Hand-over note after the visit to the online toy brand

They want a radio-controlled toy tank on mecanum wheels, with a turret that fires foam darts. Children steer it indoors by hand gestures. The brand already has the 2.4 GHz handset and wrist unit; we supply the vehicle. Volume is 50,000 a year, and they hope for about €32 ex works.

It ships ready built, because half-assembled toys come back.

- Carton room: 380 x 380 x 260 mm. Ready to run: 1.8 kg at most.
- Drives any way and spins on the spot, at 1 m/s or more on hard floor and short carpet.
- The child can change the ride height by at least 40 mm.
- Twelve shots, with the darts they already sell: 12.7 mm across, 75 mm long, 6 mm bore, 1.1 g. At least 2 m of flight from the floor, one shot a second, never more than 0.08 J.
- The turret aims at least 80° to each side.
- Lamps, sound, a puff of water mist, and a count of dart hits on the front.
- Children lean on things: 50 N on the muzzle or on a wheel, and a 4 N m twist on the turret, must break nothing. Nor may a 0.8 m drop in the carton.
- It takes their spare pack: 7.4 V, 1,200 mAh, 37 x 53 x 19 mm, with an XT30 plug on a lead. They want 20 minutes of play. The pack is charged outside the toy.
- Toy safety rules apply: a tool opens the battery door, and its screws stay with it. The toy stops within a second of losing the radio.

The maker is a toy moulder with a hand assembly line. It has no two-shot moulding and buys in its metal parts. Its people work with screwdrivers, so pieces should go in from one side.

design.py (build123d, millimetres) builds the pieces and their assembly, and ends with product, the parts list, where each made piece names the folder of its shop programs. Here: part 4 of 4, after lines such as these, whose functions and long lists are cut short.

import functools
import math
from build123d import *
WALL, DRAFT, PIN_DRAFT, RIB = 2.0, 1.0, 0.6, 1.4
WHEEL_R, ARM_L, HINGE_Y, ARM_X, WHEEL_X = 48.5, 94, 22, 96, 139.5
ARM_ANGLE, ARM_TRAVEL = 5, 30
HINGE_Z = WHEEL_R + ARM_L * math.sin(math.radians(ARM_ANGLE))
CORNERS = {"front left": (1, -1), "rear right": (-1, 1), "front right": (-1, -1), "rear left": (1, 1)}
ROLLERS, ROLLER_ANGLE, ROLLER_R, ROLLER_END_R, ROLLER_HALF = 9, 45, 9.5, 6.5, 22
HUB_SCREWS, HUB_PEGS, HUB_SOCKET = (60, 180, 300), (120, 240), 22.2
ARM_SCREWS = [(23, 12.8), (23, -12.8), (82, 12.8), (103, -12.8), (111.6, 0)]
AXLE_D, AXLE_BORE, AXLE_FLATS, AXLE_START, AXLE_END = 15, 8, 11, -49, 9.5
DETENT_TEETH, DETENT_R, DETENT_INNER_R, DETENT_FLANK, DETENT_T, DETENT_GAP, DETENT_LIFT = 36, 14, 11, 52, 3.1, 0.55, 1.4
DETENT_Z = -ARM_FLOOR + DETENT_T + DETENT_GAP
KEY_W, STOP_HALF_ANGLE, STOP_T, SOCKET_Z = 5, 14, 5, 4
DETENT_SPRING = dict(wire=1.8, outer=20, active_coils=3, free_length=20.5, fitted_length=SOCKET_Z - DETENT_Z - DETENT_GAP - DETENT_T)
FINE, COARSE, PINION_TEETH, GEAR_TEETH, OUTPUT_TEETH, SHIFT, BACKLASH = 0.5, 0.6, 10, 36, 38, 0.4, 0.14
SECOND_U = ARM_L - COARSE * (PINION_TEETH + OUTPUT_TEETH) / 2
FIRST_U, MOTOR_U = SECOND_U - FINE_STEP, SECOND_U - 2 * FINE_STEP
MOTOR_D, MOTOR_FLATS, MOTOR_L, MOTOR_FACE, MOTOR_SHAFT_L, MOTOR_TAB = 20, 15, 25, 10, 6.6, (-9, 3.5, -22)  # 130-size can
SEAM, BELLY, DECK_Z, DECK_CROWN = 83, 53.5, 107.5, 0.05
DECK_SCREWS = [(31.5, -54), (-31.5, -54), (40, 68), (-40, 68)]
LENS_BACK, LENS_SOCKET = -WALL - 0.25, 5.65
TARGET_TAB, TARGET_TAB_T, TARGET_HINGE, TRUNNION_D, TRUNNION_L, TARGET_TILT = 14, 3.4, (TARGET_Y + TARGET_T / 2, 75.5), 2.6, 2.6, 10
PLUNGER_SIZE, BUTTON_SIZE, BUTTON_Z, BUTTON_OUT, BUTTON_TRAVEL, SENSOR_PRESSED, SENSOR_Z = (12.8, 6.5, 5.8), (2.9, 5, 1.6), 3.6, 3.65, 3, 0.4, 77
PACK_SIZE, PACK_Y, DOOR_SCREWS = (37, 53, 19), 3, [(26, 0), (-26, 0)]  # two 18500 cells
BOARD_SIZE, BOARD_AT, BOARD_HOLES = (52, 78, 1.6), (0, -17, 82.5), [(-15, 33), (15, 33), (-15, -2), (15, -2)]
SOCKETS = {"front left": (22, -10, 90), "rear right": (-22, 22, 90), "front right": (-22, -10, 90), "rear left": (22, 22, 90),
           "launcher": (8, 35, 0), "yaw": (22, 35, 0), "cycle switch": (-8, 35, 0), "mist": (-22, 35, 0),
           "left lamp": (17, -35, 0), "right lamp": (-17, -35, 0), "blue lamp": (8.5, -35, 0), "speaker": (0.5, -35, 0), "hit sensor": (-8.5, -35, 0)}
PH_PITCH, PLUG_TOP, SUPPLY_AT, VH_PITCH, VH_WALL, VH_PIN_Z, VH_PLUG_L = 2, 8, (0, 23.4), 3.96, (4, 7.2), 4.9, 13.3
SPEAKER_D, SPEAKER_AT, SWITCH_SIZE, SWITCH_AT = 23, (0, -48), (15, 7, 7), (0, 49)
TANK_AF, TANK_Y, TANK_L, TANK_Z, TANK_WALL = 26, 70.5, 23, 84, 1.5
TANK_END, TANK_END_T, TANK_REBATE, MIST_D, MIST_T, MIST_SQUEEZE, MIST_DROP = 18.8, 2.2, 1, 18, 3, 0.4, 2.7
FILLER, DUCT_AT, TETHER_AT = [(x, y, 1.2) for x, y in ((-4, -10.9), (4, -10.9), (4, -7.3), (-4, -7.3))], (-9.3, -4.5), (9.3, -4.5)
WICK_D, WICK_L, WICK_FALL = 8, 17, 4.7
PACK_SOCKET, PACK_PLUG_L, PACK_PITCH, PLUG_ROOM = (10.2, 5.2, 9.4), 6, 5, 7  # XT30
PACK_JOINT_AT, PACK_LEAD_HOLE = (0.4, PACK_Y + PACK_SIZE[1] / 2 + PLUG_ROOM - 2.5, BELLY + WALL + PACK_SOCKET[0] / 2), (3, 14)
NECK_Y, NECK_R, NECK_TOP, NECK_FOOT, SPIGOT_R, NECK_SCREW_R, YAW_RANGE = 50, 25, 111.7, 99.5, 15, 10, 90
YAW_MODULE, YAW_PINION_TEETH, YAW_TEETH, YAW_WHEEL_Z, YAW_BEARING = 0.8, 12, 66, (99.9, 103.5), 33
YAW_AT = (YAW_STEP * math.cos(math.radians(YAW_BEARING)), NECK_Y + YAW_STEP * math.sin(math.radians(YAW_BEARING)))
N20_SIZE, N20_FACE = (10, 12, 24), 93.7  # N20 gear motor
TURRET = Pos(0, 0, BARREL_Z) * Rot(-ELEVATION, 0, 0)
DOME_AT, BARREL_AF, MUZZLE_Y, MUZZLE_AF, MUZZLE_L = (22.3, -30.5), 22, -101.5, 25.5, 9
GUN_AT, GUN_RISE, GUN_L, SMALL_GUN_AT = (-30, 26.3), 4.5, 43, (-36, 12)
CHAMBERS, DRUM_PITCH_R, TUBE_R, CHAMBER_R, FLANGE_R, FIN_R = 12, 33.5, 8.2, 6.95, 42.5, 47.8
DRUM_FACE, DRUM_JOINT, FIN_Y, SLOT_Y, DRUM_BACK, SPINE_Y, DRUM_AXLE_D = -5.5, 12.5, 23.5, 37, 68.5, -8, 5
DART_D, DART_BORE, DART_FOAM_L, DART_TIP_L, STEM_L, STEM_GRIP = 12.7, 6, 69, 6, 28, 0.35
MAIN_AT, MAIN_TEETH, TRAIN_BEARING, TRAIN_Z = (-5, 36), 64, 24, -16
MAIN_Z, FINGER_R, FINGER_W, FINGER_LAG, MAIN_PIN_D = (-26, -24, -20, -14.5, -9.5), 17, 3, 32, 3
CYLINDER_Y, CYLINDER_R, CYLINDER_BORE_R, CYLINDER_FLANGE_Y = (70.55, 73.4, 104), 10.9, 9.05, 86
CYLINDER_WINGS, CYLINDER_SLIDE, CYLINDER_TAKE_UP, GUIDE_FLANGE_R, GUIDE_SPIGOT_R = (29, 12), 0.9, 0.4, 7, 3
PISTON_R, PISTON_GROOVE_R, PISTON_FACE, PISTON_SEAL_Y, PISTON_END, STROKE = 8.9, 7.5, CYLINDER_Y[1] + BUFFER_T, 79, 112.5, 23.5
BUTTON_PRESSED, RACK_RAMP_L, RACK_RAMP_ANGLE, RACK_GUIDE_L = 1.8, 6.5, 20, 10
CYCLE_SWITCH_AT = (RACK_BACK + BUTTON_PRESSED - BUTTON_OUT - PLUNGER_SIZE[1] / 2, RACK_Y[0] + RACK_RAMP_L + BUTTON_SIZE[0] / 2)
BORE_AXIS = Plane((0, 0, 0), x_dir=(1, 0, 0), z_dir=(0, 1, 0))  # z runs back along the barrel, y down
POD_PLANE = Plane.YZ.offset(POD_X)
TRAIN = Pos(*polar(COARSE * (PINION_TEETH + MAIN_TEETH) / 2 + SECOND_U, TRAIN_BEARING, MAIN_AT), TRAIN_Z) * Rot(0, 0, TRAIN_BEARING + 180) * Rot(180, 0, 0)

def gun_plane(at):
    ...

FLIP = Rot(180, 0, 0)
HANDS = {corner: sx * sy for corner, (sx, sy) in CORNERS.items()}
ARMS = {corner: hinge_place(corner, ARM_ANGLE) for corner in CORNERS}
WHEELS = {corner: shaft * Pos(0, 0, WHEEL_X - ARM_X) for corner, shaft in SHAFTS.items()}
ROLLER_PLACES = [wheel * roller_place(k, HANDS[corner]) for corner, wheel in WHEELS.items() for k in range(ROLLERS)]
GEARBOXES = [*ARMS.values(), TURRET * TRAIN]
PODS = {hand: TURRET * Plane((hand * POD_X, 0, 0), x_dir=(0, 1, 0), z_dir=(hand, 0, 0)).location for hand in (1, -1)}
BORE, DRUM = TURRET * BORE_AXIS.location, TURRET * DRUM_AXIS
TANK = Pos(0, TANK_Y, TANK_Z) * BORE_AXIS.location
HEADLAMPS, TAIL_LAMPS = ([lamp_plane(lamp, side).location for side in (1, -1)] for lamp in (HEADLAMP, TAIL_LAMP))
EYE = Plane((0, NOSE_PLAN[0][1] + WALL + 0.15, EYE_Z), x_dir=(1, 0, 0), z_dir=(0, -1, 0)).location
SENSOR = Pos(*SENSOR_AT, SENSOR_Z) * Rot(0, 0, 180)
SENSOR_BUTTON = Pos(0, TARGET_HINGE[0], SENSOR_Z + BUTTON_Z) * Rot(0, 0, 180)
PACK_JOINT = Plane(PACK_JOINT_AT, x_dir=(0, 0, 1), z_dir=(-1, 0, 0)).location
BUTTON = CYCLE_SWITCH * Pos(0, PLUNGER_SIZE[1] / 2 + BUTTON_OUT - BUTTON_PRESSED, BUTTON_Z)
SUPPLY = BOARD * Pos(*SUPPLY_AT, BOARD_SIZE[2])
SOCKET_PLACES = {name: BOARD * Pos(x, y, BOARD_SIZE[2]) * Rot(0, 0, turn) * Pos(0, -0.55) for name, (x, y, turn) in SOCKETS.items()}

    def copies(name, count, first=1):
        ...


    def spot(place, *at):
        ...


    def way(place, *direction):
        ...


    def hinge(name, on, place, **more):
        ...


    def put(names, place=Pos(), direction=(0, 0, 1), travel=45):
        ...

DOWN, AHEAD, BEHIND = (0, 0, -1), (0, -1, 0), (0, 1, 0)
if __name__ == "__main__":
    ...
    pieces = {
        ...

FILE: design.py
        **{name: {"bought": f"JST VH {kind}, 2 poles, 3.96 mm pitch, 10 A", "finish": "white plastic", "material": "plastic", "grams": 0.7}
           for name, kind in (("Supply socket", "header"), ("Supply plug", "plug"))},
        "Speaker": {"bought": "speaker 23 mm 8 ohm 0.5 W", "finish": "zinc steel", "material": "steel", "grams": 4},
        "Main switch": {"bought": "slide switch 15 x 7, 12 V 6 A", "finish": "black plastic", "material": "plastic", "grams": 2},
        **{name + part: {"bought": "plunger switch 12.8 x 6.5 x 5.8, 3 mm travel, makes at 0.8 mm, 30 V 0.1 A", "finish": f"{colour} plastic", "material": "plastic", "grams": grams}
           for name in ("Cycle switch", "Hit sensor") for part, colour, grams in (("", "black", 0.9), (" button", "white", 0.02))},
        "Mist disc": {"bought": "ultrasonic mist disc 16 mm 110 kHz 1.5 W in its silicone seat", "finish": "white plastic", "material": "silicone", "grams": 1},
        "Wick": {"bought": f"cotton wick {WICK_D} x {WICK_L}", "finish": "white felt", "material": "felt", "grams": 0.3},
    }

    bodies = {"body": ["Tub-1"]}
    joins, joints, stops, couples, followers, springs, drives, order, rolling = [], [], [], [], [], [], [], [], []

    def gear_train(name, on, k, output, output_gear, last_ratio, at_z):
        """Motor and two compound gears of gearbox k, geared to the joint output."""
        box, follows, wheel = GEARBOXES[k - 1], output, output_gear
        for part, u, z, ratio, members in (("second gear", SECOND_U, 6, last_ratio, [f"Second gear-{k}"]), ("first gear", FIRST_U, 12, GEAR_TEETH / PINION_TEETH, [f"First gear-{k}"]),
                                           ("rotor", MOTOR_U, 10, GEAR_TEETH / PINION_TEETH, [f"Motor pinion-{k}", f"Motor rotor-{k}"])):
            bodies[f"{name} {part}"] = members
            joints.append({**hinge(f"{name} {part}", on, box * Pos(u, 0, z)), "axis": at_z})
            couples.append({"follows": f"{name} {part}", "drive": follows, "ratio": -ratio, "between": [members[0], wheel]})
            follows, wheel = f"{name} {part}", members[0]
        joins.append([f"Motor pinion-{k}", f"Motor rotor-{k}", "press"])
        order.append({"group": f"{name} motor", "steps": [{"put": [f"Motor can-{k}", f"Motor rotor-{k}"]}, put(f"Motor pinion-{k}", box, travel=8)]})

    for k, (corner, (sx, sy)) in enumerate(CORNERS.items(), 1):
        arm, wheel, name = ARMS[corner], WHEELS[corner], f"{corner} arm"
        inner, outer, hub_in, hub_out = (f"{piece} {'RH' if HANDS[corner] > 0 else 'LH'}-{2 - k % 2}" for piece in ("Arm inner shell", "Arm outer shell", "Hub inner half", "Hub outer half"))
        arm_screws, hub_screws = copies("Arm screw", len(ARM_SCREWS), 1 + len(ARM_SCREWS) * (k - 1)), copies("Hub screw", len(HUB_SCREWS), 1 + len(HUB_SCREWS) * (k - 1))
        gear_pins, bushes, rollers = copies("Gear pin", 2, 2 * k - 1), copies("Shaft bush", 2, 2 * k - 1), range(1 + ROLLERS * (k - 1), 1 + ROLLERS * k)
        roller_pins = [f"Roller pin-{n}" for n in rollers]
        bodies[name] = [inner, outer, f"Arm panel-{k}", f"Hinge cap-{k}", f"Motor can-{k}", f"Detent spring-{k}", *bushes, *gear_pins, *arm_screws]
        bodies[f"{corner} detent"] = [f"Detent ring-{k}"]
        bodies[f"{corner} wheel"] = [hub_in, hub_out, f"Wheel shaft-{k}", f"Output gear-{k}", f"Wheel disc-{k}", f"Wheel screw-{k}", *hub_screws, *roller_pins]
        # Gear pins are captive between two blind seats; their light press only keeps them upright during assembly.
        joins += [[f"Hinge cap-{k}", outer, "glue"], [f"Output gear-{k}", f"Wheel shaft-{k}", "press"], *[[pin, inner, "press"] for pin in gear_pins]]
        joints += [{**hinge(name, "body", arm), "axis": [-sy, 0, 0], "range": [0, ARM_TRAVEL], "lifted": True, "holds_by": [f"Detent ring-{k}", f"Stub axle-{k}"]},
                   {**hinge(f"{corner} detent", name, arm * Pos(0, 0, DETENT_Z)), "type": "slide", "range": [0, DETENT_LIFT]},
                   {**hinge(f"{corner} wheel", name, wheel), "axis": [1, 0, 0]}]
        stops += [{"joint": name, "at": at, "between": [inner, f"Stub axle-{k}"]} for at in (0, ARM_TRAVEL)]
        followers.append({"joint": f"{corner} detent", "between": [f"Detent ring-{k}", f"Stub axle-{k}"], "toward": -1})
        springs.append({"copy": f"Detent spring-{k}", "from": [f"{corner} detent", spot(arm, 0, 0, SOCKET_Z - DETENT_SPRING["fitted_length"])], "to": [name, spot(arm, 0, 0, SOCKET_Z)]})
        gear_train(corner, name, k, f"{corner} wheel", f"Output gear-{k}", OUTPUT_TEETH / PINION_TEETH, [1, 0, 0])
        drives.append({"joint": f"{corner} wheel", "by": [f"Motor can-{k}", f"Motor rotor-{k}"], "rated": 0.055, "peak": 0.17, "speed": 1950})
        halves = []
        for n in rollers:
            core, sleeves, place = f"Roller core-{n}", copies("Roller half", 2, 2 * n - 1), ROLLER_PLACES[n - 1]
            bodies[f"roller {n}"] = [core, *sleeves]
            joins += [[sleeve, core, "press"] for sleeve in sleeves]
            joints.append(hinge(f"roller {n}", f"{corner} wheel", place))
            order.append({"group": f"roller {n}", "steps": [{"put": [core]}, *[put(sleeve, place, (0, 0, end), 30) for sleeve, end in zip(sleeves, (1, -1))], put(f"Roller pin-{n}", place, travel=50)]})
            halves += sleeves
        rolling.append([f"{corner} wheel", *halves])
        order += [
            {"group": f"{corner} wheel", "steps": [{"put": [hub_in]}, put([f"@roller {n}" for n in rollers], wheel), put(hub_out, wheel), put(hub_screws, wheel, DOWN, 25)]},
            {"group": f"{corner} shaft", "steps": [{"put": [f"Wheel shaft-{k}"]}, put(f"Output gear-{k}", arm, DOWN, 30)]},
            {"group": name, "steps": [
                {"put": [inner]}, put(f"Stub axle-{k}", arm, travel=70), put(f"Detent ring-{k}", arm), put(f"Detent spring-{k}", arm), put([bushes[0], *gear_pins], arm), put(f"@{corner} motor", arm),
                put(f"@{corner} shaft", arm), put(f"Second gear-{k}", arm), put(f"First gear-{k}", arm), put([bushes[1], f"Arm panel-{k}"], arm), put(outer, arm, travel=60),
                put(arm_screws, arm, DOWN, 30), put(f"Hinge cap-{k}", arm, travel=10)]}]

    pod_shells = {side: [f"Pod inner shell {side}-1", f"Pod outer shell {side}-1"] for side in ("left", "right")}
    bodies["turret"] = ["Turret lower shell-1", "Turret upper shell-1", "Neck-1", "Neck retainer-1", "Yaw wheel-1", "Muzzle-1", "Barrel tube-1", "Drum axle-1", "Drum detent-1",
                        "Gear plate-1", "Main pin-1", "Piston spring-1", "Spring guide-1", "Cycle switch-1", "Motor can-5", *copies("Gear pin", 2, 9),
                        *pod_shells["left"], *pod_shells["right"], *copies("Gun tip", 2), *copies("Pod screw", 4), *copies("Pod foot screw", 4), *copies("Neck screw", 2), *copies("Retainer screw", 2),
                        *copies("Turret screw", 6), *copies("Launcher screw", 3)]
    bodies["yaw pinion"] = ["Yaw pinion-1", "Yaw motor shaft-1"]
    bodies["launcher"] = ["Main gear-1"]
    bodies["cylinder"] = ["Cylinder-1", "Nozzle seal-1", "Piston buffer-1"]
    bodies["piston"] = ["Piston-1", "Piston seal-1"]
    bodies["cycle switch"] = ["Cycle switch button-1"]
    bodies["target"] = ["Target plate-1"]
    bodies["hit sensor"] = ["Hit sensor button-1"]
    bodies["drum"] = ["Drum body-1", "Drum front-1", "Drum back plate-1", *copies("Dart foam", CHAMBERS), *copies("Dart tip", CHAMBERS)]
    joints += [hinge("turret", "body", Pos(0, NECK_Y, DECK_Z), range=[-YAW_RANGE, YAW_RANGE]), hinge("yaw pinion", "body", Pos(*YAW_AT, N20_FACE)),
               hinge("launcher", "turret", TURRET * Pos(*MAIN_AT, MAIN_Z[2]) * FLIP),
               {**hinge("cylinder", "turret", BORE * Pos(0, 0, CYLINDER_FLANGE_Y)), "type": "slide", "range": [0, CYLINDER_SLIDE], "holds_by": "load"},
               {**hinge("piston", "cylinder", BORE * Pos(0, 0, PISTON_SEAL_Y)), "type": "slide", "range": [0, STROKE]},
               {**hinge("cycle switch", "turret", BUTTON * BORE_AXIS.location), "type": "slide", "range": [0, BUTTON_PRESSED]},
               {**hinge("target", "body", Pos(0, *TARGET_HINGE)), "axis": [-1, 0, 0], "range": [0, TARGET_TILT], "holds_by": "load"},
               {**hinge("hit sensor", "body", SENSOR_BUTTON * BORE_AXIS.location), "type": "slide", "range": [SENSOR_PRESSED - BUTTON_TRAVEL, SENSOR_PRESSED]},
               hinge("drum", "turret", DRUM * Pos(0, 0, FIN_Y), holds_by=["Drum detent-1", "Drum back plate-1"])]
    gear_train("launcher", "turret", 5, "launcher", "Main gear-1", MAIN_TEETH / PINION_TEETH, way(TURRET, *DOWN))
    couples.append({"follows": "yaw pinion", "drive": "turret", "ratio": -YAW_TEETH / YAW_PINION_TEETH, "between": ["Yaw pinion-1", "Yaw wheel-1"]})
    followers += [{"joint": "piston", "between": ["Piston-1", "Main gear-1"], "toward": -1}, {"joint": "cycle switch", "between": ["Cycle switch button-1", "Piston-1"], "toward": 1},
                  {"joint": "drum", "between": ["Drum body-1", "Main gear-1"], "pushed": True}, {"joint": "hit sensor", "between": ["Hit sensor button-1", "Target plate-1"], "toward": 1}]
    stops += [{"joint": "piston", "at": 0, "between": ["Piston-1", "Piston buffer-1"]}, {"joint": "piston", "at": STROKE, "between": ["Piston-1", "Spring guide-1"]},
              {"joint": "cylinder", "at": 0, "between": ["Cylinder-1", "Drum back plate-1"]}, {"joint": "cylinder", "at": CYLINDER_SLIDE, "between": ["Cylinder-1", "Turret lower shell-1"]},
              {"joint": "target", "at": 0, "between": ["Target plate-1", "Tub-1"]}, {"joint": "target", "at": TARGET_TILT, "between": ["Target plate-1", "Deck-1"]},
              *[{"joint": "turret", "at": at, "between": ["Neck-1", "Deck-1"]} for at in (-YAW_RANGE, YAW_RANGE)]]
    springs.append({"copy": "Piston spring-1", "from": ["piston", spot(BORE, 0, 0, PISTON_FACE + WALL)], "to": ["turret", spot(BORE, 0, 0, PISTON_END + STROKE)]})
    # The turret's peak is what its clutch passes. Speeds of wheels and turret are without load.
    drives += [{"joint": "turret", "by": ["Yaw motor-1", "Yaw motor shaft-1"], "rated": 0.06, "peak": 0.1, "speed": 60},
               {"joint": "launcher", "by": ["Motor can-5", "Motor rotor-5"], "rated": 0.09, "peak": 0.29, "speed": 850}]
    sockets, plugs = copies("Board socket", len(SOCKETS)), copies("Lead plug", len(SOCKETS))
    # Plugs hold by their sprung contacts, and darts by the grip of their foam; both come off by hand
    joins += [*[[socket, "Main board-1", "solder"] for socket in sockets], *[[plug, socket, "press"] for plug, socket in zip(plugs, sockets)], ["Pack plug-1", "Pack socket-1", "press"],
              ["Supply socket-1", "Main board-1", "solder"], ["Supply plug-1", "Supply socket-1", "press"], ["Pack socket-1", "Battery door-1", "rests"],
              *[[insert, "Tub-1", "press"] for insert in copies("Door insert", 2)],
              ["Dummy aerial-1", "Deck-1", "glue"], *[[lens, "Deck-1", "glue"] for lens in copies("Headlamp lens", 2) + copies("Tail lens", 2)],
              *[[f"Amber lamp-{k}", f"Headlamp lens-{k}", "glue"] for k in (1, 2)], ["Blue lamp-1", "Deck-1", "glue"], ["Hit sensor-1", "Tub-1", "glue"],
              ["Speaker-1", "Tub-1", "glue"], ["Main switch-1", "Tub-1", "glue"], ["Yaw motor-1", "Tub-1", "press"], ["Yaw pinion-1", "Yaw motor shaft-1", "press"],
              ["Tank lid-1", "Tank-1", "weld"], ["Mist cover-1", "Tank-1", "weld"], ["Wick-1", "Tank-1", "press"], ["Filler plug-1", "Tank-1", "press"],
              ["Muzzle-1", "Turret upper shell-1", "glue"], ["Barrel tube-1", "Turret lower shell-1", "glue"], ["Cycle switch-1", "Turret lower shell-1", "glue"],
              *[[f"Gun tip-{k}", pod_shells[side][1], "glue"] for k, side in enumerate(pod_shells, 1)],
              ["Main pin-1", "Turret lower shell-1", "press"], *[[pin, "Turret lower shell-1", "press"] for pin in copies("Gear pin", 2, 9)], ["Drum axle-1", "Turret upper shell-1", "press"],
              ["Piston buffer-1", "Cylinder-1", "press"],
              ["Drum front-1", "Drum body-1", "glue"], ["Drum back plate-1", "Drum body-1", "glue"],
              *[[f"Dart tip-{k}", f"Dart foam-{k}", "glue"] for k in range(1, CHAMBERS + 1)], *[[foam, "Drum back plate-1", "press"] for foam in copies("Dart foam", CHAMBERS)]]
    order += [
        *[{"group": f"dart {k}", "steps": [{"put": [f"Dart foam-{k}"]}, put(f"Dart tip-{k}", DRUM, DOWN, 10)]} for k in range(1, CHAMBERS + 1)],
        {"group": "drum", "steps": [{"put": ["Drum body-1"]}, put("Drum front-1", DRUM, DOWN, 20), put("Drum back plate-1", DRUM), put([f"@dart {k}" for k in range(1, CHAMBERS + 1)], DRUM, DOWN, 80)]},
        {"group": "cylinder", "steps": [{"put": ["Cylinder-1"]}, put("Piston buffer-1", BORE, travel=35), put("Nozzle seal-1", BORE, DOWN, 5)]},
        {"group": "pump", "steps": [{"put": ["Piston-1"]}, put("Piston seal-1", BORE, DOWN, 10), put("@cylinder", BORE, DOWN, 40),
                                    put("Piston spring-1", BORE, travel=40), put("Spring guide-1", BORE, travel=30)]},
        *[{"group": f"{side} pod", "steps": [{"put": [shells[0]]}, put(shells[1], PODS[hand], travel=15), put(copies("Pod screw", 2, 2 * k - 1), PODS[hand], DOWN, 20),
                                             put(f"Gun tip-{k}", TURRET * POD_PLANE.location * gun_plane(GUN_AT).location, travel=12)]} for k, hand, (side, shells) in zip((1, 2), PODS, pod_shells.items())],
        {"group": "turret", "steps": [
            {"put": ["Turret lower shell-1"]}, put("Neck-1", direction=DOWN), put(copies("Neck screw", 2)), put(["Main pin-1", *copies("Gear pin", 2, 9)], TURRET),
            put(["Cycle switch-1", "Cycle switch button-1"], TURRET),
            put("First gear-5", TURRET), put("Second gear-5", TURRET), put("@launcher motor", TURRET), put("Main gear-1", TURRET), put(["Gear plate-1", "Drum detent-1"], TURRET),
            put(copies("Launcher screw", 3), TURRET), put("@pump", TURRET), put("Barrel tube-1", TURRET), put("Turret upper shell-1", TURRET), put(copies("Turret screw", 6), TURRET, DOWN),
            put("Muzzle-1", BORE, DOWN, 12), put(["@left pod", "@right pod"], TURRET), put(copies("Pod foot screw", 4), TURRET), put("@drum", TURRET, travel=60), put("Drum axle-1", DRUM, travel=105)]},
        *[{"group": f"headlamp {k}", "steps": [{"put": [f"Headlamp lens-{k}"]}, put(f"Amber lamp-{k}", place, DOWN, 8)]} for k, place in enumerate(HEADLAMPS, 1)],
        {"group": "top", "steps": [
            {"put": ["Deck-1"]}, *[put(lens, place, AHEAD, 25) for lens, place in zip(["@headlamp 1", "@headlamp 2", *copies("Tail lens", 2)], HEADLAMPS + TAIL_LAMPS)],
            put("Blue lamp-1", direction=BEHIND, travel=8), put("Target plate-1", direction=AHEAD, travel=15), put("Dummy aerial-1", direction=DOWN, travel=16),
            put("@turret"), put("Yaw wheel-1", direction=DOWN), put("Neck retainer-1", direction=DOWN), put(copies("Retainer screw", 2), direction=DOWN)]},
        {"group": "tank", "steps": [{"put": ["Tank-1"]}, put("Tank lid-1", TANK, DOWN, 5), put("Wick-1", TANK, (0, -WICK_FALL / (WICK_L - TANK_END_T), 1), 25),
                                    put("Mist disc-1", TANK, travel=8), put("Mist cover-1", TANK, travel=8), put("Filler plug-1", TANK, travel=8)]},
        {"group": "yaw drive", "steps": [{"put": ["Yaw motor-1", "Yaw motor shaft-1"]}, put("Yaw pinion-1", travel=12)]},
        {"group": "board", "steps": [{"put": ["Main board-1"]}, put([*sockets, "Supply socket-1"], travel=5)]},
        {"group": "pack lead", "steps": [{"put": ["Pack socket-1"]}, put("Pack plug-1", PACK_JOINT, DOWN, 8)]},
        {"group": "door", "steps": [{"put": ["Battery door-1"]}, put(copies("Door screw", 2), direction=DOWN, travel=15), put(copies("Door clip", 2), direction=(-1, 0, 0), travel=6)]},
        {"put": ["Tub-1"]}, put(copies("Door insert", 2)), put([f"@{corner} arm" for corner in CORNERS]), put(copies("Shoulder cover", 2)), put(copies("Shoulder screw", 4), direction=DOWN),
        put(["Speaker-1", "Main switch-1"]), put(["Hit sensor-1", "Hit sensor button-1"]), put(["@tank", "@yaw drive"]), put("@board"), put(copies("Board screw", len(BOARD_HOLES))),
        put(plugs, travel=10), put("Supply plug-1", direction=BEHIND, travel=10), put("@top"), put(copies("Deck screw", len(DECK_SCREWS)), direction=DOWN),
        *[step for k, (corner, wheel) in enumerate(WHEELS.items(), 1) for step in (put(f"@{corner} wheel", wheel), put(f"Wheel disc-{k}", wheel), put(f"Wheel screw-{k}", wheel))],
        put(["@pack lead", "Battery pack-1"], direction=DOWN), put("@door", direction=DOWN)]

    # Rails. Pack: two cells, 7.4 V, 10 A at its protection circuit, through the XT30 plug, the main switch and the VH plug to the board.
    #   VM: 7.4 V behind a 4 A resettable fuse; 3.4 A when all runs, and 5.3 A for a moment when all four wheels start or reverse. 3V3: AMS1117 from VM, 0.1 A.
    # Wheel motors: one DRV8411 for each side, a bridge each (0.4 ohm, 4 A peak), which chops at 1.33 A on a shunt of 0.15 ohm; two leads through each stub axle.
    # Launcher and yaw motors: the two bridges of a third DRV8411, limited likewise; the launcher's leads run through the neck, and its bridge brakes it after a shot.
    # The STM32G030 reads the six shunts, and switches off a motor that has been stalled for 0.5 s.
    # Cycle switch (through the neck) and hit sensor (a dart rocks the target onto it): its inputs, to ground. Lamps: its outputs, 8 mA each.
    # Speaker: MOSFET and 47 ohms on VM, 0.14 A.
    # Mist disc: gate driver, 100 V MOSFET and coil on VM, 0.1 A; the controller sweeps round 110 kHz and stays where its shunt shows the resonance.
    #   The disc rings to 75 V behind a capacitor, with its wet plate on ground; it and its leads are shut in.
    # Stop: the main switch cuts every drive. The controller stops them 0.2 s after it loses the radio, and brakes the wheel motors by shorting them through their bridges.
    # All leads are inside. Those to the deck and the turret have loops of 70 or more, so that they are plugged with the deck held clear
    cables, UP, LEFT, RIGHT, LEAD_D, MIST_LEAD_D, SUPPLY_D = [], (0, 0, 1), (1, 0, 0), (-1, 0, 0), 1.1, 0.8, 1.5

    def cable(points, colour, d=LEAD_D):
        """points: (body, place, direction or None); a free direction halves the angle between the neighbours."""
        at = [Vector(place) for _, place, _ in points]
        through = []
        for k, (body, _, direction) in enumerate(points):
            heading = Vector(direction) if direction else sum(((b - a).normalized() for a, b in zip(at[max(k - 1, 0):k + 1], at[max(k, 1):k + 2])), Vector())
            through.append([body, [round(v, 2) for v in at[k]], [round(v, 3) for v in heading.normalized()]])
        cables.append({"d": d, "finish": f"{colour} plastic", "through": through})

    def run(body, place, *points):
        """Points of a cable's way in a place's coordinates, each with its direction if it has six numbers."""
        return [(body, spot(place, *p[:3]), way(place, *p[3:]) if p[3:] else None) for p in points]

    def into(socket, pole):
        return run("body", SOCKET_PLACES[socket], (pole * PH_PITCH / 2, 0, PLUG_TOP, *DOWN))

    def on_body(*points):
        return run("body", Pos(), *points)

    tab_u, tab_v, tab_z = MOTOR_U + MOTOR_TAB[0], MOTOR_TAB[1], MOTOR_FACE + MOTOR_TAB[2]
    plug_z = BOARD_AT[2] + BOARD_SIZE[2] + PLUG_TOP
    for s, colour in ((1, "red"), (-1, "black")):
        e = 0.65 * s
        for corner, (sx, sy) in CORNERS.items():
            v, y = e * sx * sy, sy * HINGE_Y + e
            socket_y = BOARD_AT[1] + SOCKETS[corner][1] + s
            cable([*run(f"{corner} arm", ARMS[corner], (tab_u, s * sx * sy * tab_v, tab_z, -1, 0, 0), (34, 2 * v, -2), (23, v, 11), (11, v, 14.6, -1, 0, 0), (5, v, 14.6, -1, 0, 0), (-0.5, v, 9, *DOWN)),
                   *on_body((sx * (ARM_X + AXLE_START + 4), y, HINGE_Z, -sx, 0, 0), (sx * 41, y, HINGE_Z + 1), (sx * 30, y - sy * 2, 70), (sx * 31.4, socket_y, plug_z, *UP),
                            (sx * 26.8, socket_y, plug_z + 4.6, -sx, 0, 0)), *into(corner, s)], colour)

        def from_neck(side, name):
            """Down the neck, round a loop in the tail, and forward to the socket."""
            loop = [(1.4 + e, NECK_Y - e, 92, *DOWN), (7 + e, 58 - e, 72), (12 + e, 54, 63.5 + e, *AHEAD), (13 + e, 45 + e, 72, *UP), (14 + e, 54, 81 - e, *BEHIND), (15.5 + e, 61.5 - e, 72, *DOWN),
                    (17 + e, 52, 61 + e, *AHEAD), (16 + e, 41.5 + e, 74, *UP), (9 + s, 32, plug_z - 2), (8 + s, 22.5, plug_z + 4.6, *AHEAD)]
            return [*run("turret", Pos(0, NECK_Y), (side * (1.4 + e), -e, NECK_TOP + 1, *DOWN)), *on_body(*[(side * x, *rest) for x, *rest in loop]), *into(name, side * s)]

        def from_nose(name):
            """Round a loop in the nose, and up to the socket."""
            x = SOCKETS[name][0]
            loop = [(-3.6, -60.5, 74, *DOWN), (-2.4, -68, 66.5, *AHEAD), (-1.2, -78, 77, *UP), (0, -71, 84, *BEHIND), (0, -61.6, plug_z - 1, *UP), (0, -57, plug_z + 4.6, *BEHIND)]
            return [*on_body(*[(x + math.copysign(1, x) * dx + s, *rest) for dx, *rest in loop]), *into(name, s)]

        cable([*run("turret", TURRET * TRAIN, (tab_u, s * tab_v, tab_z, -1, 0, 0)),
               *run("turret", TURRET, (53 + e, 54 - 2 * s, -8 + e, 0, -1, -0.8), (51 + e, 42, -14.5), (43, 34.5, -19.6 + e), (35, 29.8, -25 + e), (27, 29.3, -26.4 + e, *RIGHT), (14, 31.5, -26.4 + e), (4.5 + e, 41, -26.6), (2 + e, 47 - e, -27.5)),
               *from_neck(1, "launcher")], colour)
        x, y = CYCLE_SWITCH_AT[0] - PLUNGER_SIZE[1] / 2 - 3, CYCLE_SWITCH_AT[1] - 4 * s
        cable([*run("turret", TURRET, (x, y, -16.6, *RIGHT), (x - 7 - s, y + 7 + s, -16.6, *BEHIND), (-33.5 - e, 10, -19), (-30 - e, 27, -23.2), (-24 - e, 40, -27.5),
                    (-15, 48.5 + e, -27.4), (-6, 51.3 + e, -27.4, *LEFT)), *from_neck(-1, "cycle switch")], "white")
        cable([*on_body((YAW_AT[0] + e, YAW_AT[1] + 3 * s, N20_FACE - N20_SIZE[2] - 1.5, 0, -1, -0.3), (YAW_AT[0] + e, 56, 67.7, *AHEAD), (24 + e, 40, 76), (22 + s, 29, plug_z - 1.6),
                        (22 + s, 22.5, plug_z + 4.6, *AHEAD)), *into("yaw", s)], colour)
        x, y = DUCT_AT
        cable([*run("body", TANK, (-8.2 + s * 0.3, -1.1 - s * 0.4, TANK_END + 1.9, -0.3, -1, 0), (x + e, y, TANK_END - 1, *DOWN), (x + e, y, -TANK_WALL - 1, *DOWN)),
               *on_body((-20 + e, 50, 87), (-22 + s, 30, plug_z), (-22 + s, 22.5, plug_z + 4.6, *AHEAD)), *into("mist", s)], colour, MIST_LEAD_D)
        cable([*on_body((2 * s, SPEAKER_AT[1] - 9, BELLY + WALL + 3.8, 0, -0.3, 1), (1 + e, -60, 72), (0.5 + s, -61.5, plug_z - 1, *UP), (0.5 + s, -57, plug_z + 4.6, *BEHIND)), *into("speaker", s)], colour)
        for name, place in (("left lamp", HEADLAMPS[0]), ("right lamp", HEADLAMPS[1])):
            cable([*run("body", place, (1.25 * s, 0, -LENS_SOCKET - 5, *DOWN)), *from_nose(name)], colour)
        cable([*run("body", EYE, (1.25 * s, 0, -5, *DOWN)), *on_body((4 + s, -72, 88)), *from_nose("blue lamp")], colour)
        cable([*run("body", SENSOR, (-4 * s, -PLUNGER_SIZE[1] / 2 - 3, 4.4, *AHEAD)), *on_body((-4 + 2 * s, -72, 86), (-8.5 + s, -57, plug_z + 4.6, *BEHIND)), *into("hit sensor", s)], "white")
    # The pack's socket hangs on a loose lead, which is folded over it; with the door off, plug and socket come out of the belly into the hand.
    (_, room_y, _), edge_x, edge_z, lug_z = PACK_JOINT_AT, PACK_SIZE[0] / 2 - 1.05, BELLY + WALL + 1.55, BELLY + WALL + SWITCH_SIZE[2] + 3
    supply = {s: run("body", SUPPLY, (s * VH_PITCH / 2, VH_WALL[1] + VH_PLUG_L, VH_PIN_Z, *AHEAD)) for s in (1, -1)}
    for s, colour, end in ((1, "black", [*on_body((4, 35, 85)), *supply[-1]]), (-1, "red", on_body((6, 42, 83, -0.4, 1, 0), (0, SWITCH_AT[1], 75, *DOWN), (0, SWITCH_AT[1], lug_z, *DOWN)))):
        y = room_y - 0.8 * s
        cable([*run("body", PACK_JOINT, (s * PACK_PITCH / 2, 0, PACK_SOCKET[2], *UP)), *on_body((-15.6 + 1.2 * s, y, 66.2 + 1.2 * s, *UP), (-9, y, 72.2, *LEFT), (5, y, 71.6, *LEFT), (10, y, 77, *UP)), *end], colour, SUPPLY_D)
        cable([*on_body((edge_x - 1 + 0.65 * s, -20, edge_z + 0.8 + 0.65 * s, 0.3, 1, -0.3), (edge_x + 0.65 * s, -8, edge_z + 0.65 * s, *BEHIND), (edge_x + 0.65 * s, 28.5, edge_z + 0.65 * s, *BEHIND),
                        (13.5 + s, room_y + 0.4 * s, edge_z + 2 + 2 * s)), *run("body", PACK_JOINT, (s * PACK_PITCH / 2, 0, -PACK_PLUG_L, *UP))], colour, SUPPLY_D)
    cable([*on_body((4.5, SWITCH_AT[1], lug_z, *UP), (4.5, 46, 80), (2.5, 36, 88.5)), *supply[1]], "red", SUPPLY_D)

    product = {
        "name": "Gesture-controlled mecanum dart tank",
        "yearly": 50000,
        "pieces": pieces, "bodies": bodies, "joins": joins, "joints": joints, "stops": stops, "couples": couples, "followers": followers, "springs": springs,
        "bends": [["Drum detent-1", "Drum back plate-1"]],
        "drives": drives,
        "rolls": {"along": list(AHEAD), "wheels": rolling},
        "tools": [{"on": "Muzzle-1", "at": spot(BORE, 0, 0, MUZZLE_Y), "payload_kg": 0.012}],
        "cables": cables,
        "order": order,
        # The arms have no drive: a hand sets them, with the vehicle lifted
        "show": [{"light": True, "seconds": 0.3}, {"move": {"roll": 200}, "seconds": 1.5}, {"move": {"turret": -60}, "seconds": 1}, {"move": {"launcher": 720}, "seconds": 2, "steady": True},
                 {"move": {"turret": 45, **{f"{corner} arm": ARM_TRAVEL for corner in CORNERS}}, "seconds": 1.5}],
        "spec": {"grams": 1450, "size": [320, None, None], "volts": 7.4,
                 # A hand's 50 N on the muzzle or on a wheel, and its twist on the turret
                 "loads": [{"on": "Muzzle-1", "newtons": 50, "way": list(DOWN)}, {"joint": "front left arm", "newton_metres": 50 * ARM_L / 1000}, {"joint": "turret", "newton_metres": 4}],
                 "flows": [{"of": "air", "bar": 1.5, "in": spot(BORE, 0, 0, CYLINDER_Y[1] - 0.8), "out": spot(BORE, 0, 0, DRUM_BACK - STEM_L + 1), "bore": 3}]},
    }
